Our education authority runs drone-building clubs at its technical colleges, where students crash often. We invite designs for the bare frame kit of a small 2.5-inch first-person-view freestyle quadcopter. The colleges fit their own motors, electronics and battery.

1. Volume is 500 kits a year, plus spares. This is a middle-priced product; cheap replacements for what breaks matter most.
2. Propellers are 63.5 mm across. With them fitted, the craft must lie in a 175 x 150 mm tray. Blades must clear the frame by 2 mm and each other by 5 mm.
3. The kit weighs 50 g at most.
4. Each motor weighs up to 7 g, gives 3 N of thrust, and has four M2 screws on a 9 mm circle. Its shaft clip needs a 4 mm hole.
5. Control boards have M2 holes on a 20 mm square, or on squares of 25.5 to 26.5 mm. They need 18 mm of clear height.
6. The camera is 14 mm wide, with M2 side screws. Its tilt is set by hand.
7. One video antenna (4 mm stem) and two receiver aerials (3 mm tubes) must stay clear of the propellers.
8. A strapped 75 g battery must stay put at 6 g.
9. A 10 N side push at a motor must do no damage. A broken arm must be changed in five minutes, with one hex key for the frame's own screws. The motor must return within 1 mm of its place without a jig. Keep the kinds of spare few.
10. Arm ends must not scrape directly on concrete.
11. A motor wire chafed on an arm must not short through it.
12. Kits fly at 0 to 40 °C and may lie in a car at 60 °C.
13. Fasteners must be stock items with several suppliers.
14. The maker should have a general light-engineering shop: turning, milling, routing, laser cutting, sheet bending and plastic printing, with outside moulders, casters and finishers.

---

**What the frame has to survive**

The steady loads are small: 3 N up at each motor, and 0.075 kg x 9.81 x 6 = 4.4 N from the battery, taken as 4.5 N. Crashes decide the rest. The arms must be easy to change, and each must find its place without a jig. Below, x runs across the craft and y towards the tail, from the frame's centre.

**Fitting four propellers round a camera**

1. *A wide X.* The body is 23.6 mm wide at the nose, to hold the camera, its side plates and the spacers. With motors at x ±46.4 and y ±34.7 mm, the blades clear it by 46.4 - 11.8 - 31.75 = 2.8 mm, and each other by 69.4 - 63.5 = 5.9 mm. A square X with the same side clearance needs 92.8 mm both ways. It would be 92.8 + 63.5 = 156 mm long, too long for the tray. The wide X sweeps 156 x 133 mm.

2. *Two decks on spacers.* Six stock M2 x 25 hexagon spacers join a floor and a roof. The sides stay open for wires, a battery strap and fingers. A folded cage would close those sides and bend in a crash.

**An arm that changes with one screw**

3. *Separate arms.* A one-piece X has fewer parts, but one broken arm scraps all of it. Here four arms lie between the floor (main plate) and a small clamp plate below.

4. *One screw and a shared key.* Two screws an arm would locate it, but add four screws and four nuts, and double the work of a repair. Instead each arm has one M2 screw, and its root is notched round an 8 mm square key at the centre.
   - The 2.05 mm hole leaves 0.025 mm of play to each side. The notch bears up to 9.7 mm from the screw, so the arm can swing 0.15°, which together with that play is 0.14 mm at the motor.
   - A 10 N side push acts 44 mm from the screw. It puts 440 / 8.5 = 52 N on the key, over 6.8 mm², which is 7.6 MPa.

5. *One arm for four corners.* The arm is a flat profile without countersinks, so two of the four are simply turned over. The colleges stock one kind of spare arm.

**Sheet that neither shorts nor costs much**

6. *Phenolic laminate for all the plates.* Carbon laminate is several times stiffer, but it conducts, and a chafed motor wire could short through it. Phenolic insulates, is light and routs cleanly. The price is flexibility, so the arms are 3 mm thick.
   - Thrust bends an arm most at the floor's edge, up to 37.1 mm from the motor: 3 x 37.1 = 111 N mm. The section there is 6.7 x 3 mm, so the stress is 111 / 10 = 11 MPa, against a strength of about 100 MPa.
   - The 10 N side push gives 371 / 22.4 = 17 MPa at the same place.
   - At a modulus of 7 GPa, the motor rises about 0.5 mm under full thrust.

7. *Thicknesses.* The floor, roof and camera plates are 1.5 mm, and the clamp plate is 2 mm. Between the rear spacers and those behind the camera the roof spans 62.9 mm. With 4.5 N in the middle, the moment is 71 N mm. About 16 mm of width remains beside the windows, so the stress is 71 / 6 = 12 MPa.

**Seats for the colleges' own parts**

8. *Boards.* Four press nuts stand on the 20 mm square and also take the arm screws. A 25.5 mm board set straight would put its screws through the arm roots, only 3.9 mm from the nuts' centres. Turned 45°, its holes fall on the centre lines, where four slots cover radii from 18.0 to 18.7 mm and so both board sizes. Clear height is 25 mm, and 23.5 mm over the nuts. The battery strap passes under the roof, and a woven one takes some 2 mm of that. Spacers of 20 mm would leave it only 0.5 mm. The M2 x 8 arm screws end flush with the nuts, so the kit also holds four of M2 x 20, loose. Swapped in one at a time, they stand 12 mm over the nuts and take a 20 mm board with its own nuts.

9. *Camera.* Two upright plates stand 14.2 mm apart, with tabs in the floor and roof. They are 0.1 mm taller than the spacers, so the roof screws clamp them. Two slots in each plate offer two heights, and the camera's side screws hold the tilt by friction.

10. *Aerials.* One printed mount slips over the two tail spacers. Its receiver tubes splay 28° to each side. A straight aerial passes 38.2 mm from the nearest motor axis, so it clears the blade circle by about 5 mm in plan.

11. *Battery.* A 2.5 mm rubber pad stands 0.5 mm above the roof's screw heads, so the pack touches only rubber. Crossed grooves give it grip.

12. *Arm ends.* A printed guard wraps each tip and covers the motor seat from below. It clips on, and the motor screws later pass through its 1.2 mm sole, each in a stainless bush 3 mm across. Plastic clamped under these screws could creep until a motor worked loose and hurt a student. The bush is 1.3 mm long, so metal carries the clamping force to the arm: at 0.08 N m some 200 N on 3.3 mm², or 61 MPa, below the laminate's 100 MPa. The washers still hold the guard.

**Making 500 kits a year**

- *Plates, arms and key:* drilled and routed from sheet. A new outline needs no tool. The roof's smallest inside corners are 0.7 mm in radius, so the cutter must be 1.4 mm or less.
- *Guards and antenna mount:* filament printed in PETG. PLA would soften in a 60 °C car. A mould is hard to repay at this volume. PETG is fairly stiff, so every grip but the bushes' is a slit jaw that bends. The mount's antenna bores and the guards' bush holes are drilled after printing, because the push fits need a truer size than a printed hole gives.
- *Bushes:* sixteen, turned from 3 mm stainless bar. A spare guard comes with its four.
- *Battery pad:* laser cut and engraved from rubber sheet.
- *Bought:* six aluminium spacers, four stainless press nuts, twelve M2 x 6, four M2 x 8 and four loose M2 x 20 screws to ISO 4762, and a loose cable tie 2.5 mm wide. All twenty screws take a 1.5 mm key.

**Wires**

Motor wires run along the tops of the arms and enter through the open sides. The transmitter and receiver are tied down through the rear floor windows. Two holes in the antenna mount lead the aerial wires down.

**Assembly**

1. Press the nuts into the floor from above.
2. Lay the key on the clamp plate and slide the four arms up to it, two of them turned over.
3. Lower the floor onto them and drive the arm screws from below. Every frame screw gets medium thread locker and 0.25 N m.
4. Screw on the spacers, with their flats to the sides.
5. Stand the camera plates in their slots and slide on the antenna mount.
6. Lower the roof over the tabs and screw it down.
7. Stick on the pad, clip on the guards and press four bushes into each from below, up to the arm.

To change an arm, take off its motor and guard, draw one screw from below and slide the arm outwards. The other three arms stay clamped. With a 20 mm board, first take its nut off that screw with a small spanner.

**Check against the brief**

| Need | Verdict |
|---|---|
| 1. Volume and price | Processes suit 500 a year; not costed. The kit and each spare must be priced before release |
| 2. Tray and blade clearance | Tray met: 156 x 133 mm. Frame clearance met: 2.8 mm, or 2.4 mm with an arm swung by the 0.7 mm of need 9. Blade to blade is 5.9 mm as drawn, but two arms swung together leave 5.9 - 2 x 0.7 x cos 34° = 4.7 mm, a miss: the motors must move out to y ±34.9 mm |
| 3. Mass of 50 g | Estimated at about 39 g, loose parts included; to be weighed |
| 4. Motor fit and thrust | Met: 9 mm circle, 4 mm hole, 11 MPa in the arm |
| 5. Boards | Met: 23.5 mm over the nuts, and 23.5 - 2 = 21.5 mm below a woven battery strap. Both larger squares fit, with screws of their own. A 20 mm board fits on the four M2 x 20 arm screws, but its nut on an arm's screw must come off before that arm can be changed |
| 6. Camera | Width met at 14.2 mm; tilt range to be tested with the chosen camera |
| 7. Aerials | Clearance met in plan: about 5 mm at the receiver aerials, and at least 46.4 - 31.75 - 2 = 12.6 mm at the video antenna's stem; grip to be tested |
| 8. Battery | Roof strength met at 12 MPa; grip to be tested with the strap |
| 9. Side push and repair | Push met by calculation; one key for the frame's own screws and one kind of arm met; five minutes to be tested, also with a 20 mm board fitted. Return is 0.14 mm with a full-size screw; undersize screws and a shifting key may allow 0.8°, or some 0.7 mm, to be tested |
| 10. Arm ends | Covered; wear to be tested |
| 11. Chafed wire | Met on the arms; wires must be kept off the metal nuts and spacers |
| 12. Heat | PETG chosen for 60 °C; lasting grip to be tested |
| 13. Stock fasteners | Met for screws and spacers; a second source of M2 press nuts to be confirmed |
| 14. General shop | Met: routing, turning, laser cutting and printing make every part that isn't bought |

Four more points stay open:

- **Arm vibration.** At 3 N for 0.5 mm, an arm with a 7 g motor resonates near 140 Hz. The flight controller's filters must be tried with it.
- **Landing on screw heads.** The four arm screw heads are the lowest points, 2.8 mm below the guards, and will wear. The heads of the motor screws also stand below the guards' soles. A worn socket may no longer take the key, so the clamp plate and the guards need feet that reach lower than these heads. The model has none yet.
- **Motor screws through the guards.** Even with the bushes, these screws need washers, thread locker and a check after the first flights. A guard that has lost a bush must not fly, since its motor could work loose and hurt a student. The colleges must still be asked whether they will count the bushes at every refit.
- **Antenna stem.** It is only a push fit, so once the antenna is in, the kit's cable tie must be drawn tight behind the mount's collar.

The model shows the bare frame as assembled, without the four loose arm screws and the cable tie.

design.py (build123d, millimetres) builds the pieces and their assembly, and ends with product, the parts list, where each made piece names the folder of its shop programs. Its other words: bodies: what moves as one, the first standing still; joins: how the copies of a body hold; joints: a tree, each at 0 in the pose drawn; flexible: thin and springy; order: each copy with the way it comes from, and how far; carries: the load of its use; yearly: how many are made in a year; spec: the ratings, loads, sizes and flows of such a product; tools: tool points with their payload.

FILE: design.py
"""Baby Apex: the bare frame kit of a 2.5-inch freestyle quadcopter. The nose points to -y."""

import math

from build123d import *


# Sheet. An outline is a list of corners (x, y, radius); a symmetric one lists its +x half.
CLAMP_T = 2.0
ARM_T = 3.0
MAIN_T = 1.5
TOP_T = 1.5
CAMERA_T = 1.5

# ISO 4762 M2 screws
THREAD_D, THREAD_PITCH, SCREW_HOLE = 2.0, 0.4, 2.2
HEAD_D, HEAD_H, SOCKET_AF, SOCKET_DEPTH, SCREW_CHAMFER = 3.8, 2.0, 1.5, 1.1, 0.2
STANDOFF_SCREW_L = 6
ARM_SCREW_L, ARM_SCREW_HOLE = 8, 2.05  # a close fit in the arm

# Press nut: the M2 broaching nut for laminates
NUT_D, NUT_H, NUT_CHAMFER = 5.56, 1.5, 0.2
NUT_HOLE, NUT_SHANK_L, NUT_LEAD_IN = 3.7, 1.45, 0.15
NUT_GRIP = 0.04  # the shank is drawn plain, without the knurl that cuts into the hole's wall

# Layout. Propellers of 63.5 mm clear the body by 2.8 mm and each other by 5.9 mm.
MOTOR_X, MOTOR_Y = 46.4, 34.7
STACK = 20.0  # the press nuts stand on the 20 x 20 mm M2 pattern of flight controllers
TURNED_STACKS = (25.5, 26.5)  # four slots take the M2 all-in-one boards of these squares, turned 45 degrees
TURNED_SLOT_FROM, TURNED_SLOT_TO = (side / math.sqrt(2) for side in TURNED_STACKS)
FRONT_POST_X, NOSE_POST_Y, BAY_POST_Y = 9.1, -42.4, -21.7
TAIL_POST_X, TAIL_POST_Y = 8.1, 41.2
TAIL_POSTS = [(side * TAIL_POST_X, TAIL_POST_Y) for side in (1, -1)]
POSTS = [(side * FRONT_POST_X, y) for y in (NOSE_POST_Y, BAY_POST_Y) for side in (1, -1)] + TAIL_POSTS
CORNERS = [(1, -1), (-1, -1), (-1, 1), (1, 1)]
NUTS = [(sx * STACK / 2, sy * STACK / 2) for sx, sy in CORNERS]

# Standoff: the stock M2 x 25 hexagon spacer, tapped at both ends. It leaves room for the battery's strap over the boards
POST_AF, POST_L, POST_CHAMFER = 4.0, 25.0, 0.3
POST_THREAD_L, POST_LEAD_IN = 6.0, 0.2

# Levels
CLAMP_Z = HEAD_H
ARM_Z = CLAMP_Z + CLAMP_T
MAIN_Z = ARM_Z + ARM_T
DECK_Z = MAIN_Z + MAIN_T
TOP_Z = DECK_Z + POST_L
PAD_Z = TOP_Z + TOP_T

# Key: a square from the arms' sheet. Each root bears on two of its sides, so no arm can swing about its screw
KEY_W, KEY_R = 8.0, 1.4

# Arm: the motor's axis is its origin and the tip points to +y. Its centre line runs through its press nut.
ARM_ANGLE = math.atan2(MOTOR_Y - STACK / 2, MOTOR_X - STACK / 2)
ARM_SCREW_AT = math.hypot(MOTOR_Y - STACK / 2, MOTOR_X - STACK / 2)
MOTOR_CIRCLE = 9.0  # the M2 circle of 1103 to 1204 motors
SHAFT_HOLE = 4.0
TIP_HOLE, TIP_HOLE_AT = 3.0, 6.5
MOTOR_SEAT = [(6.8, -3.9, 2.6), (4.9, 0.3, 5), (6.1, 4.6, 1.7), (0, 12.8, 4)]
SHANK_OUTLINE = [(4.3, -ARM_SCREW_AT, 10), (3.4, -39.5, 17), (2.7, -9, 9.5), *MOTOR_SEAT]

# Its root, in the frame's coordinates, butts on both neighbours and is notched round the key. Two of the four arms lie turned over.
ROOT_PLAY, ROOT_X, ROOT_Y, ROOT_R, NOTCH_R = 0.02, 7.5, 8.4, 0.3, 1.1
NOTCH = KEY_W / 2  # no play on the key: an arm swings 0.15 degrees each way in its screw's hole
ROOT_OUTLINE = [(ROOT_PLAY, ROOT_Y, ROOT_R), (ROOT_PLAY, NOTCH, ROOT_R), (NOTCH, NOTCH, NOTCH_R), (NOTCH, ROOT_PLAY, ROOT_R),
                (ROOT_X, ROOT_PLAY, ROOT_R)]

# Clamp plate
CLAMP_QUARTER = [(13, 0, 20), (17.3, 12.2, 2.6), (12.5, 16, 3.4), (0, 7.2, 8)]
CLAMP_OUTLINE = [(x, -y, r) for x, y, r in CLAMP_QUARTER[:0:-1]] + CLAMP_QUARTER

# Main plate
EAR_X, EAR_W, WAIST_X = 21.9, 5.0, 14.8
NOSE_X, NOSE_Y, TAIL_X, TAIL_Y = 11.8, -45.5, 11.2, 43.8
MAIN_OUTLINE = [(0, -47.2, 35), (NOSE_X, NOSE_Y, 2.6), (NOSE_X, -19.7, 15), (17.2, -11.7, 3), (WAIST_X, -7, 5),
                (WAIST_X, -EAR_W / 2, 1.7), (EAR_X, -EAR_W / 2, 2.4), (EAR_X, EAR_W / 2, 2.4), (WAIST_X, EAR_W / 2, 1.7),
                (WAIST_X, 6.2, 5), (18.1, 11.3, 3.9), (TAIL_X, 20.2, 17), (TAIL_X, TAIL_Y, 1.7), (3.4, 44.6, 1.7), (0, 40.7, 2.1)]
MAIN_CENTRE_WINDOWS = [
    [(0, -44.9, 1.3), (4.1, -42, 1), (0, -31.3, 0.9)],  # camera floor
    [(0, -14.6, 2.1), (2.4, -16.3, 1.7), (2.4, -19.2, 0.9), (6.2, -19.2, 1), (6.2, -16.7, 3.4), (3.9, -12.5, 2.6)],  # ahead of the stack
    [(0, 8.2, 1.3), (5.4, 11.8, 1), (5.4, 15.8, 0.9)],  # behind the stack
    [(0, 26.2, 0.8), (5.7, 36.4, 0.9), (0, 39.7, 0.9)],  # tail
]
MAIN_SIDE_WINDOWS = [
    [(1.9, -24, 0.9), (1.9, -30, 0.9), (4.6, -34.7, 0.8), (4.6, -26.2, 0.9)],
    [(2.1, 19.9, 0.8), (7.5, 24, 1), (7.2, 31.1, 0.8), (2.1, 23.9, 1)],
]

# Camera plate: drawn flat, x along the frame from the middle of its tabs, y up from its lower edge
CAMERA_W, CAMERA_PLAY = 14.0, 0.2  # a nano camera, whose side screws clamp its tilt
CAMERA_X, TAB_Y = (CAMERA_W + CAMERA_PLAY + CAMERA_T) / 2, -34.6
TAB_SLOT_L, TAB_SLOT_W = 5.5, CAMERA_T + 0.1
TAB_L = TAB_SLOT_L - TAB_SLOT_W + math.sqrt(TAB_SLOT_W ** 2 - CAMERA_T ** 2)  # its four corners seat in the slot's round ends
TAB_R, TAB_RELIEF = 0.3, 1.5
# Its crowned upper edge stands higher than the standoffs: the top screws bend the top plate over it, which clamps it to the deck.
CAMERA_NIP, CROWN_AT, CROWN_FALL = 0.1, 4.2, 0.2
CAMERA_H = POST_L + CAMERA_NIP
CAMERA_FRONT, CAMERA_REAR = -5.4, 10.5
CAMERA_WAIST, CAMERA_LEG, CAMERA_SLOPE = 7.5, 3.9, 3.0  # the notch in its rear edge
CAMERA_OUTLINE = [(CAMERA_FRONT, 0, 0.5), (CAMERA_REAR, 0, 0.5), (CAMERA_REAR, CAMERA_LEG, 1), (CAMERA_WAIST, CAMERA_LEG + CAMERA_SLOPE, 2),
                  (CAMERA_WAIST, CAMERA_H - CAMERA_LEG - CAMERA_SLOPE, 2), (CAMERA_REAR, CAMERA_H - CAMERA_LEG, 1),
                  (CAMERA_REAR, CAMERA_H - CROWN_FALL, 0.5), (CROWN_AT, CAMERA_H, 10), (CAMERA_FRONT, CAMERA_H - CROWN_FALL, 0.5)]
CAMERA_SLOT_FROM = -2.6  # two slots for the camera's M2 side screws
CAMERA_SLOTS = [(10.7, 4.8), (14.6, 6.3)]  # height, length

# Top plate
TOP_OUTLINE = [(5, -35.9, 4.3), (6.4, NOSE_Y, 2.6), (NOSE_X, NOSE_Y, 2.6), (NOSE_X, -19.3, 21), (14.8, -9.9, 8.5), (13, -0.9, 26),
               (16, 13.7, 7.7), (TAIL_X, 23.2, 12), (TAIL_X, TAIL_Y, 1.7), (5.4, 44.4, 1.3), (0, 38.6, 1.7)]
TOP_NOSE_WINDOW = [(2.7, -31.2, 1), (5.2, -27.6, 1), (0, -19.7, 1)]
TOP_LEDGE = 0.2  # by which its other windows are smaller than the pad's

# Battery pad, self-adhesive. Its windows go on through the top plate.
PAD_T = HEAD_H + 0.5  # made higher than the screw heads, so that the battery lies on rubber only
PAD_OUTLINE = [(0, -20.2, 2.6), (14.6, -11.8, 4.7), (12.8, -1.3, 30), (15.4, 13.3, 8.5), (11.8, 20.1, 1.7), (7, 20.1, 2.2), (7, 24.5, 2.1),
               (9.6, 24.5, 0.5), (10.9, 26.6, 1.7), (10.9, 36, 1.3), (5, 40, 0.9), (0, 36.7, 1.7)]
PAD_CENTRE_WINDOW = [(0, 13.9, 0.9), (3.5, 18.5, 1.7), (0, 30, 1)]
PAD_SIDE_WINDOWS = [
    [(2.8, -15.6, 1.1), (8.8, -11.3, 0.9), (2.8, -1.5, 0.9)],
    [(8.3, -3.3, 0.9), (9.6, 7.7, 17), (11.2, 13.1, 1.7), (7.7, 17.3, 1.3), (2.9, 10.9, 2.6), (2.9, 2, 2.6)],
    [(6.8, 24.2, 0.9), (6.8, 37.4, 1.3), (2.3, 34, 1.7), (2.3, 30.3, 1.7)],
]
GRIP_ANGLES = (45, -45)  # crossed grooves that keep the battery from sliding
GRIP_PITCH, GRIP_COUNT, GRIP_W, GRIP_DEPTH = 1.2, 64, 0.3, 0.3
GRIP_FIELD = GRIP_COUNT * GRIP_PITCH

# Guard: one cup round the arm's tip, in the arm's coordinates, the sole's top at z = 0.
# The buyer's M2 x 6 motor screws go through the bushes in its sole on 5 mm washers, at 0.08 N m with thread locker.
GUARD_SOLE, GUARD_RIM, GUARD_HEEL = 1.2, 0.4, (4.8, -5.5, 1.3)
GUARD_WALL, GUARD_EDGE, JAW_X, JAW_END, JAW_R = 1.4, 0.3, 6.1, 3.0, 0.6
GUARD_OUTLINE = [(0, 13.1, 4.2), (JAW_X, 4.9, 1.9), (JAW_X, JAW_END, JAW_R), (JAW_X + GUARD_WALL, JAW_END, JAW_R),
                 (JAW_X + GUARD_WALL, 5.6, 3.3), (0, 15.6, 5.5)]
PEG_D, PEG_H = TIP_HOLE - 0.2, 1.6  # stands in the arm's tip hole
# A bead in each end of the wall presses 0.19 onto the seat's outer lobe. A slit in the sole frees that end as a spring jaw.
BEAD_D, BEAD_L, BEAD_Y, BEAD_Z, BEAD_H = 1.4, 1.4, 4.3, 2.0, 0.35
JAW_SLIT, JAW_ROOT_Y = 0.6, 8.3  # under the arm
RELIEF_D, RELIEF_X, RELIEF_Y = 2.0, 2.8, 7.7  # the slit's round end

# Bush: pressed into the guard's sole and longer than that is thick, so that metal carries a motor screw's force to the arm
BUSH_D, BUSH_HOLE, BUSH_L = 3.0, 2.95, GUARD_SOLE + 0.1
BUSHES = [(sx * MOTOR_CIRCLE / math.sqrt(8), sy * MOTOR_CIRCLE / math.sqrt(8)) for sx, sy in CORNERS]

# Antenna mount: its origin is midway between the tail standoffs, on its underside
MOUNT_H, SLEEVE_D, SLEEVE_FLAT_X = 10.6, 7.2, TAIL_X
SLEEVE_BORE, SLEEVE_AF, SLEEVE_R = 5.2, POST_AF + 0.2, 1.5  # round bores with two flats, which leave an even wall
SLEEVE_MOUTH, SLEEVE_LEAD_IN = 5.0, 0.8
# Each sleeve is slit on its inner side into a spring jaw, and two ribs in it pinch opposite flats of the standoff.
SLEEVE_SLIT, SLEEVE_SLIT_AT = 0.7, (-1.7, -0.8)
RIB_ANGLE, RIB_D, RIB_GRIP = 240, 1.4, 0.1
BRIDGE_H = 8.2
WIRE_HOLE, WIRE_HOLE_X, WIRE_HOLE_Y = 2.4, 4.0, 3.1  # lead the aerials' wires down to their tubes' feet
BRIDGE_OUTLINE = [(0, -0.7, 5), (7.2, -3.4, 0.9), (7.2, 3.4, 0.9), (6, 8.1, 1.7)]  # it braces the three tubes
VIDEO_TIP, VIDEO_RISE = (0, 12.3, 13.2), 42
VIDEO_D, COLLAR_D, COLLAR_L, SLIT_W, SLIT_FROM = 7.4, 8.6, 3.4, 1.2, 1.7
VIDEO_BORE = 5 / 32 * IN  # a push fit on the 4 mm stem of a U.FL video antenna, which the buyer ties behind the collar
AERIAL_TIP, AERIAL_RISE, AERIAL_SPLAY = (11.1, 11.6, 11.5), 55, 28
AERIAL_D, AERIAL_BORE = 5.5, 2.95  # grips the receiver's 3 mm aerial tubes
TUBE_BORES = (VIDEO_BORE, AERIAL_BORE, AERIAL_BORE)
TUBE_L, TUBE_CHAMFER = 26.0, 0.3  # the tubes run on into the bridge and end at its faces
TUBE_SLIT_W, TUBE_SLIT_L, TUBE_LEAD_IN = 0.8, 7.5, 0.4


def whole(half):
    """All corners of an outline that is symmetric about the y axis."""
    return half + [(-x, y, r) for x, y, r in reversed(half) if x]


def rounded(corners):
    """The face inside a list of corners, each rounded to its radius."""
    with BuildSketch() as sketch:
        Polygon(*[corner[:2] for corner in corners], align=None)
        for x, y, radius in corners:
            fillet(sketch.vertices().sort_by_distance((x, y, 0))[0], radius)
    return sketch.sketch


def windows(centre, side):
    """Windows on the centre line, and pairs of windows beside it."""
    with BuildSketch() as sketch:
        for half in centre:
            add(rounded(whole(half)))
        for corners in side:
            mirror(add(rounded(corners)), about=Plane.YZ)
    return sketch.sketch


def tab_slots():
    with BuildSketch() as sketch:
        with Locations((CAMERA_X, TAB_Y), (-CAMERA_X, TAB_Y)):
            SlotOverall(TAB_SLOT_L, TAB_SLOT_W, rotation=90)
    return sketch.sketch


def on_arm(x, y, radius):
    """A corner of the frame's +x +y quarter, in the coordinates of the arm that lies there."""
    corner = Vector(x - MOTOR_X, y - MOTOR_Y).rotate(Axis.Z, 90 - math.degrees(ARM_ANGLE))
    return corner.X, corner.Y, radius


def make_arm():
    with BuildPart() as arm:
        extrude(rounded(whole(SHANK_OUTLINE) + [on_arm(*corner) for corner in ROOT_OUTLINE]), ARM_T)
        with Locations((0, 0, ARM_T)):
            Hole(SHAFT_HOLE / 2)
            with PolarLocations(MOTOR_CIRCLE / 2, 4, start_angle=45):
                Hole(SCREW_HOLE / 2)
            with Locations((0, TIP_HOLE_AT)):
                Hole(TIP_HOLE / 2)
            with Locations((0, -ARM_SCREW_AT)):
                Hole(ARM_SCREW_HOLE / 2)
    return arm.part


def make_key():
    with BuildPart() as key:
        with BuildSketch():
            RectangleRounded(KEY_W, KEY_W, KEY_R)
        extrude(amount=ARM_T)
    return key.part


def make_clamp_plate():
    with BuildPart() as plate:
        extrude(rounded(whole(CLAMP_OUTLINE)), CLAMP_T)
        with Locations(*NUTS):
            Hole(SCREW_HOLE / 2)
    return plate.part


def make_main_plate():
    with BuildPart() as plate:
        extrude(rounded(whole(MAIN_OUTLINE)), MAIN_T)
        extrude(windows(MAIN_CENTRE_WINDOWS, MAIN_SIDE_WINDOWS), MAIN_T, both=True, mode=Mode.SUBTRACT)
        extrude(tab_slots(), MAIN_T, mode=Mode.SUBTRACT)
        with BuildSketch():
            with PolarLocations((TURNED_SLOT_FROM + TURNED_SLOT_TO) / 2, 4):
                SlotCenterToCenter(TURNED_SLOT_TO - TURNED_SLOT_FROM, SCREW_HOLE)
        extrude(amount=MAIN_T, mode=Mode.SUBTRACT)
        with Locations(*POSTS):
            Hole(SCREW_HOLE / 2)
        with Locations((0, 0, MAIN_T)):
            with GridLocations(STACK, STACK, 2, 2):
                CounterSinkHole(NUT_HOLE / 2, NUT_HOLE / 2 + NUT_LEAD_IN, counter_sink_angle=90)
    return plate.part


def make_top_plate():
    with BuildPart() as plate:
        extrude(rounded(whole(TOP_OUTLINE)), TOP_T)
        extrude(rounded(whole(TOP_NOSE_WINDOW)), TOP_T, mode=Mode.SUBTRACT)
        with BuildSketch():
            offset(add(windows([PAD_CENTRE_WINDOW], PAD_SIDE_WINDOWS)), -TOP_LEDGE)
        extrude(amount=TOP_T, mode=Mode.SUBTRACT)
        extrude(tab_slots(), TOP_T, mode=Mode.SUBTRACT)
        with Locations(*POSTS):
            Hole(SCREW_HOLE / 2)
    return plate.part


def make_camera_plate():
    with BuildPart() as plate:
        with BuildSketch():
            add(rounded(CAMERA_OUTLINE))
            with Locations((0, CAMERA_H / 2)):
                RectangleRounded(TAB_L, MAIN_T + POST_L + TOP_T, TAB_R)
                with GridLocations(TAB_L + TAB_RELIEF, CAMERA_H - CROWN_FALL, 2, 2):
                    Circle(TAB_RELIEF / 2, mode=Mode.SUBTRACT)
            for height, length in CAMERA_SLOTS:
                with Locations((CAMERA_SLOT_FROM + length / 2, height)):
                    SlotOverall(length, SCREW_HOLE, mode=Mode.SUBTRACT)
        extrude(amount=CAMERA_T)
    return plate.part


def make_battery_pad():
    with BuildPart() as pad:
        extrude(rounded(whole(PAD_OUTLINE)), PAD_T)
        extrude(windows([PAD_CENTRE_WINDOW], PAD_SIDE_WINDOWS), PAD_T, both=True, mode=Mode.SUBTRACT)
        for angle in GRIP_ANGLES:
            with Locations(Plane.XY.offset(PAD_T).rotated((0, 0, angle))):
                with GridLocations(0, GRIP_PITCH, 1, GRIP_COUNT):
                    Box(GRIP_FIELD, GRIP_W, 2 * GRIP_DEPTH, mode=Mode.SUBTRACT)
    return pad.part


def make_standoff():
    corner = POST_AF / 2 / math.cos(math.radians(30))
    with BuildPart() as post:
        with BuildSketch(Plane.XZ):
            Polygon((THREAD_D / 2 + POST_LEAD_IN, 0), (corner - POST_CHAMFER, 0), (corner + POST_CHAMFER, 2 * POST_CHAMFER),
                    (corner + POST_CHAMFER, POST_L / 2), (0, POST_L / 2), (0, POST_THREAD_L), (THREAD_D / 2, POST_THREAD_L),
                    (THREAD_D / 2, POST_LEAD_IN), align=None)
        revolve(axis=Axis.Z)
        mirror(about=Plane.XY.offset(POST_L / 2))
        with BuildSketch():
            RegularPolygon(POST_AF / 2, 6, major_radius=False, rotation=30)
        extrude(amount=POST_L, mode=Mode.INTERSECT)
    return post.part


def jaw_slits():
    """The gaps between a guard's sole and both ends of its wall."""
    with BuildSketch() as sketch:
        offset(add(rounded(whole(GUARD_OUTLINE))), JAW_SLIT)
        split(bisect_by=Plane.XZ.offset(-JAW_ROOT_Y))
        with Locations((RELIEF_X, RELIEF_Y), (-RELIEF_X, RELIEF_Y)):
            Circle(RELIEF_D / 2)
    return sketch.sketch


def make_guard():
    with BuildPart() as guard:
        with BuildSketch(Plane.XY.offset(-GUARD_SOLE)):
            add(rounded(whole(GUARD_OUTLINE)))
        extrude(amount=GUARD_SOLE + ARM_T)
        chamfer(guard.edges().group_by(Axis.Z)[-1], GUARD_EDGE)
        with BuildSketch():
            offset(add(rounded(whole([GUARD_HEEL, *MOTOR_SEAT]))), GUARD_RIM)
            add(jaw_slits(), mode=Mode.SUBTRACT)
        extrude(amount=-GUARD_SOLE)
        with Locations((0, TIP_HOLE_AT)):
            Cylinder(PEG_D / 2, PEG_H, align=(Align.CENTER, Align.CENTER, Align.MIN))
        chamfer(guard.faces().sort_by_distance((0, TIP_HOLE_AT, PEG_H))[0].edges(), GUARD_EDGE)
        with Locations((0, BEAD_Y, BEAD_Z)):
            with GridLocations(2 * (JAW_X - BEAD_H) + BEAD_D, 0, 2, 1):
                Cylinder(BEAD_D / 2, BEAD_L, rotation=(90, 0, 0))
        Hole(SHAFT_HOLE / 2)
        with PolarLocations(MOTOR_CIRCLE / 2, 4, start_angle=45):
            Hole(BUSH_HOLE / 2)
    return guard.part


def make_bush():
    with BuildPart() as bush:
        Cylinder(BUSH_D / 2, BUSH_L, align=(Align.CENTER, Align.CENTER, Align.MAX))
        Hole(SCREW_HOLE / 2)
    return bush.part


def tube_end(tip, rise, splay=0):
    """The plane of a tube's open end; its normal points down the tube."""
    rise, splay = math.radians(rise), math.radians(splay)
    along = Vector(math.sin(splay), math.cos(splay) * math.cos(rise), math.cos(splay) * math.sin(rise))
    return Plane(origin=tip, x_dir=along.cross(Vector(0, 0, 1)), z_dir=-along)


def tube_ends():
    """The video antenna's tube, then the two aerials'."""
    return [tube_end(VIDEO_TIP, VIDEO_RISE),
            *[tube_end((side * AERIAL_TIP[0], *AERIAL_TIP[1:]), AERIAL_RISE, side * AERIAL_SPLAY) for side in (1, -1)]]


def sleeve_bores():
    """Both bores, each with its flats, its slit and its ribs."""
    with BuildSketch() as sketch:
        with Locations((TAIL_POST_X, 0)):
            Circle(SLEEVE_BORE / 2)
            Rectangle(SLEEVE_AF, SLEEVE_D, mode=Mode.INTERSECT)
            fillet(sketch.vertices(), SLEEVE_R)
            with Locations(SLEEVE_SLIT_AT):
                Rectangle(SLEEVE_D / 2, SLEEVE_SLIT, rotation=RIB_ANGLE, align=(Align.MIN, Align.CENTER))
            with PolarLocations(POST_AF / 2 - RIB_GRIP + RIB_D / 2, 2, start_angle=RIB_ANGLE):
                Circle(RIB_D / 2, mode=Mode.SUBTRACT)
        mirror(about=Plane.YZ)
    return sketch.sketch


def make_antenna_mount():
    video, *aerials = tube_ends()
    foot = (Align.CENTER, Align.CENTER, Align.MIN)
    with BuildPart() as mount:
        with Locations(video):
            Cylinder(VIDEO_D / 2, TUBE_L, align=foot)
            Cylinder(COLLAR_D / 2, COLLAR_L, align=foot)
        with Locations(*aerials):
            Cylinder(AERIAL_D / 2, TUBE_L, align=foot)
        for end in (video, *aerials):
            chamfer(mount.faces().sort_by_distance(end.origin)[0].edges(), TUBE_CHAMFER)
        split(bisect_by=Plane.XY)
        split(bisect_by=Plane.XZ, keep=Keep.BOTTOM)
        extrude(rounded(whole(BRIDGE_OUTLINE)), BRIDGE_H)
        with Locations((WIRE_HOLE_X, WIRE_HOLE_Y), (-WIRE_HOLE_X, WIRE_HOLE_Y)):
            Hole(WIRE_HOLE / 2)
        with BuildSketch():
            with GridLocations(2 * TAIL_POST_X, 0, 2, 1):
                Circle(SLEEVE_D / 2)
            Rectangle(2 * SLEEVE_FLAT_X, SLEEVE_D, mode=Mode.INTERSECT)
        extrude(amount=MOUNT_H)
        extrude(sleeve_bores(), MOUNT_H, both=True, mode=Mode.SUBTRACT)
        with GridLocations(2 * TAIL_POST_X, 0, 2, 1):
            Cone(SLEEVE_MOUTH / 2, SLEEVE_MOUTH / 2 - SLEEVE_LEAD_IN, SLEEVE_LEAD_IN, align=foot, mode=Mode.SUBTRACT)
        for end, bore in zip((video, *aerials), TUBE_BORES):
            with Locations(end):
                Cylinder(bore / 2, TUBE_L, align=foot, mode=Mode.SUBTRACT)
                Cone(bore / 2 + TUBE_LEAD_IN, bore / 2, TUBE_LEAD_IN, align=foot, mode=Mode.SUBTRACT)
                Box(TUBE_SLIT_W, COLLAR_D, TUBE_SLIT_L, align=(Align.CENTER, Align.MAX, Align.MIN), mode=Mode.SUBTRACT)
        with Locations(video.offset(SLIT_FROM)):
            Box(SLIT_W, COLLAR_D, TUBE_L, align=(Align.CENTER, Align.MIN, Align.MIN), mode=Mode.SUBTRACT)
    return mount.part


def make_screw(length):
    with BuildPart() as screw:
        Cylinder(HEAD_D / 2, HEAD_H, align=(Align.CENTER, Align.CENTER, Align.MIN))
        Cylinder(THREAD_D / 2, length, align=(Align.CENTER, Align.CENTER, Align.MAX))
        rims = screw.edges().filter_by(GeomType.CIRCLE).sort_by(Axis.Z)
        chamfer([rims[0], rims[-1]], SCREW_CHAMFER)
        with BuildSketch(Plane.XY.offset(HEAD_H)):
            RegularPolygon(SOCKET_AF / 2, 6, major_radius=False)
        extrude(amount=-SOCKET_DEPTH, mode=Mode.SUBTRACT)
    return screw.part


def make_press_nut():
    with BuildPart() as nut:
        Cylinder(NUT_D / 2, NUT_H, align=(Align.CENTER, Align.CENTER, Align.MIN))
        Cylinder((NUT_HOLE + NUT_GRIP) / 2, NUT_SHANK_L, align=(Align.CENTER, Align.CENTER, Align.MAX))
        rims = nut.edges().filter_by(GeomType.CIRCLE).sort_by(Axis.Z)
        chamfer([rims[0], rims[-1]], NUT_CHAMFER)
        with Locations((0, 0, NUT_H)):
            CounterSinkHole(THREAD_D / 2, THREAD_D / 2 + NUT_CHAMFER, counter_sink_angle=90)
    return nut.part


if __name__ == "__main__":
    arm, guard, camera_plate, standoff, press_nut = make_arm(), make_guard(), make_camera_plate(), make_standoff(), make_press_nut()
    standoff_screw, arm_screw, bush = make_screw(STANDOFF_SCREW_L), make_screw(ARM_SCREW_L), make_bush()
    seats = [Location((sx * MOTOR_X, sy * MOTOR_Y, ARM_Z), math.degrees(math.atan2(sy * math.sin(ARM_ANGLE), sx * math.cos(ARM_ANGLE))) - 90)
             for sx, sy in CORNERS]
    upward, turned_over = Rot(180, 0, 0), Pos(0, 0, ARM_T) * Rot(0, 180, 0)
    assembly = Compound(children=[
        Pos(0, 0, MAIN_Z) * make_main_plate(),  # Main plate-1
        Pos(0, 0, CLAMP_Z) * make_clamp_plate(),  # Clamp plate-1
        *[(seat if sx == sy else seat * turned_over) * arm for seat, (sx, sy) in zip(seats, CORNERS)],  # Arm
        Pos(0, 0, ARM_Z) * make_key(),  # Key-1
        *[Pos(x, y, DECK_Z) * press_nut for x, y in NUTS],  # Press nut
        *[Pos(x, y, CLAMP_Z) * upward * arm_screw for x, y in NUTS],  # Arm screw
        *[Pos(x, y, DECK_Z) * standoff for x, y in POSTS],  # Standoff
        *[Pos(x, y, MAIN_Z) * upward * standoff_screw for x, y in POSTS],  # Standoff screw
        *[Pos(x, y, PAD_Z) * standoff_screw for x, y in POSTS],  # Standoff screw
        *[Plane.YZ.location * Pos(TAB_Y, DECK_Z - CAMERA_NIP / 2, side * CAMERA_X - CAMERA_T / 2) * camera_plate for side in (1, -1)],  # Camera plate
        Pos(0, TAIL_POST_Y, TOP_Z - MOUNT_H) * make_antenna_mount(),  # Antenna mount-1
        Pos(0, 0, TOP_Z) * make_top_plate(),  # Top plate-1
        Pos(0, 0, PAD_Z) * make_battery_pad(),  # Battery pad-1
        *[seat * guard for seat in seats],  # Guard
        *[seat * Pos(x, y, 0) * bush for seat in seats for x, y in BUSHES],  # Bush
    ])


def copies(piece, first, last):
    return [f"{piece}-{number}" for number in range(first, last + 1)]


LAMINATE = "phenolic laminate"
PRINTED = "PETG"
CARBON_LOOK, PRINT_LOOK = "#69626e plastic", "#47464f plastic"
UP, DOWN = [0, 0, 1], [0, 0, -1]

product = {
    "name": "Baby Apex 2.5-inch quadcopter frame",
    "yearly": 500,
    "pieces": {
        "Main plate": {"folder": "main_plate", "material": LAMINATE, "finish": CARBON_LOOK},
        "Clamp plate": {"folder": "clamp_plate", "material": LAMINATE, "finish": CARBON_LOOK},
        "Arm": {"folder": "arm", "material": LAMINATE, "finish": CARBON_LOOK},
        "Key": {"folder": "key", "material": LAMINATE, "finish": CARBON_LOOK},
        "Camera plate": {"folder": "camera_plate", "material": LAMINATE, "finish": CARBON_LOOK},
        "Top plate": {"folder": "top_plate", "material": LAMINATE, "finish": CARBON_LOOK},
        "Standoff": {"bought": f"hexagon standoff M2 x {POST_L:g}, {POST_AF:g} AF, tapped at both ends", "material": "aluminium 6061-T6",
                     "finish": "#41414f anodised",
                     "threads": [{"male": False, "d": THREAD_D, "pitch": THREAD_PITCH, "from": [0, 0, end], "to": [0, 0, abs(end - POST_THREAD_L)]}
                                 for end in (0, POST_L)]},
        "Guard": {"folder": "guard", "material": PRINTED, "finish": PRINT_LOOK, "flexible": True},
        "Bush": {"folder": "bush", "material": "stainless steel 303", "finish": "stainless steel"},
        "Antenna mount": {"folder": "antenna_mount", "material": PRINTED, "finish": PRINT_LOOK, "flexible": True},  # its slit sleeves, 1 thick
        "Battery pad": {"folder": "battery_pad", "material": "rubber", "finish": "#77717d rubber"},
        "Press nut": {"bought": "broaching press nut M2 for 1.5 mm laminate, knurled shank", "material": "stainless steel 303", "finish": "stainless steel",
                      "threads": [{"male": False, "d": THREAD_D, "pitch": THREAD_PITCH, "from": [0, 0, NUT_H], "to": [0, 0, -NUT_SHANK_L]}]},
        "Standoff screw": {"bought": f"ISO4762 M2x{STANDOFF_SCREW_L}", "finish": "blackened steel"},
        "Arm screw": {"bought": f"ISO4762 M2x{ARM_SCREW_L}", "finish": "blackened steel"},
    },
    "bodies": {"frame": ["Main plate-1"]},
    "joins": [
        *[[nut, "Main plate-1", "press"] for nut in copies("Press nut", 1, 4)],
        *[[guard, arm, "clamp"] for guard, arm in zip(copies("Guard", 1, 4), copies("Arm", 1, 4))],  # until the buyer's motor screws go through
        *[[f"Bush-{number}", f"Guard-{(number + 3) // 4}", "press"] for number in range(1, 17)],
        *[["Antenna mount-1", post, "clamp"] for post in copies("Standoff", 5, 6)],
        ["Battery pad-1", "Top plate-1", "glue"],  # by the adhesive film on its back, which is not drawn
        # Every screw of the frame goes in with medium thread locker, at 0.25 N m
    ],
    "joints": [],  # nothing on the bare frame moves: motors and camera are the buyer's
    "order": [
        {"put": ["Clamp plate-1"]},
        {"put": ["Key-1"], "from": UP, "travel": 10},
        *[{"put": [arm], "from": [sx * math.cos(ARM_ANGLE), sy * math.sin(ARM_ANGLE), 0], "travel": 25}
          for arm, (sx, sy) in zip(copies("Arm", 1, 4), CORNERS)],
        {"group": "deck", "steps": [{"put": ["Main plate-1"]}, {"put": copies("Press nut", 1, 4), "from": UP, "travel": 10}]},
        {"put": ["@deck"], "from": UP, "travel": 10},
        {"put": copies("Arm screw", 1, 4), "from": DOWN, "travel": 15},
        {"put": copies("Standoff", 1, 6), "from": UP, "travel": 10},  # flats to the sides, as the antenna mount's bores lie
        {"put": copies("Standoff screw", 1, 6), "from": DOWN, "travel": 15},
        {"put": copies("Camera plate", 1, 2), "from": UP, "travel": 30},
        {"put": ["Antenna mount-1"], "from": UP, "travel": 20},
        {"put": ["Top plate-1"], "from": UP, "travel": 15},
        {"put": copies("Standoff screw", 7, 12), "from": UP, "travel": 15},
        {"put": ["Battery pad-1"], "from": UP, "travel": 10},
        {"put": copies("Guard", 1, 4), "from": DOWN, "travel": 10},
        {"put": copies("Bush", 1, 16), "from": DOWN, "travel": 10},
    ],
    # The kit is sold bare: it has no drive, board or cable. It carries a 75 g battery through 6 g, and a motor's thrust on each arm.
    # An all-in-one board goes on the four slots, with screws of its own; a 20 x 20 mm board goes on the M2 x 20 arm screws, loose in the kit.
    "tools": [{"on": "Battery pad-1", "at": [0, 0, PAD_Z + PAD_T], "payload_kg": 0.075}],
    "carries": [{"on": ["Battery pad-1"], "newtons": 4.5}],
    "spec": {
        "grams": 50,
        "mates": [*[[arm, f"PCD {MOTOR_CIRCLE:g}"] for arm in copies("Arm", 1, 4)], ["Main plate-1", f"holes {STACK:g}"],
                  ["Main plate-1", f"holes {TURNED_STACKS[0]:g}"]],
        "loads": [{"on": arm, "newtons": 3, "way": UP, "at": [sx * MOTOR_X, sy * MOTOR_Y, MAIN_Z]}
                  for arm, (sx, sy) in zip(copies("Arm", 1, 4), CORNERS)],
    },
}
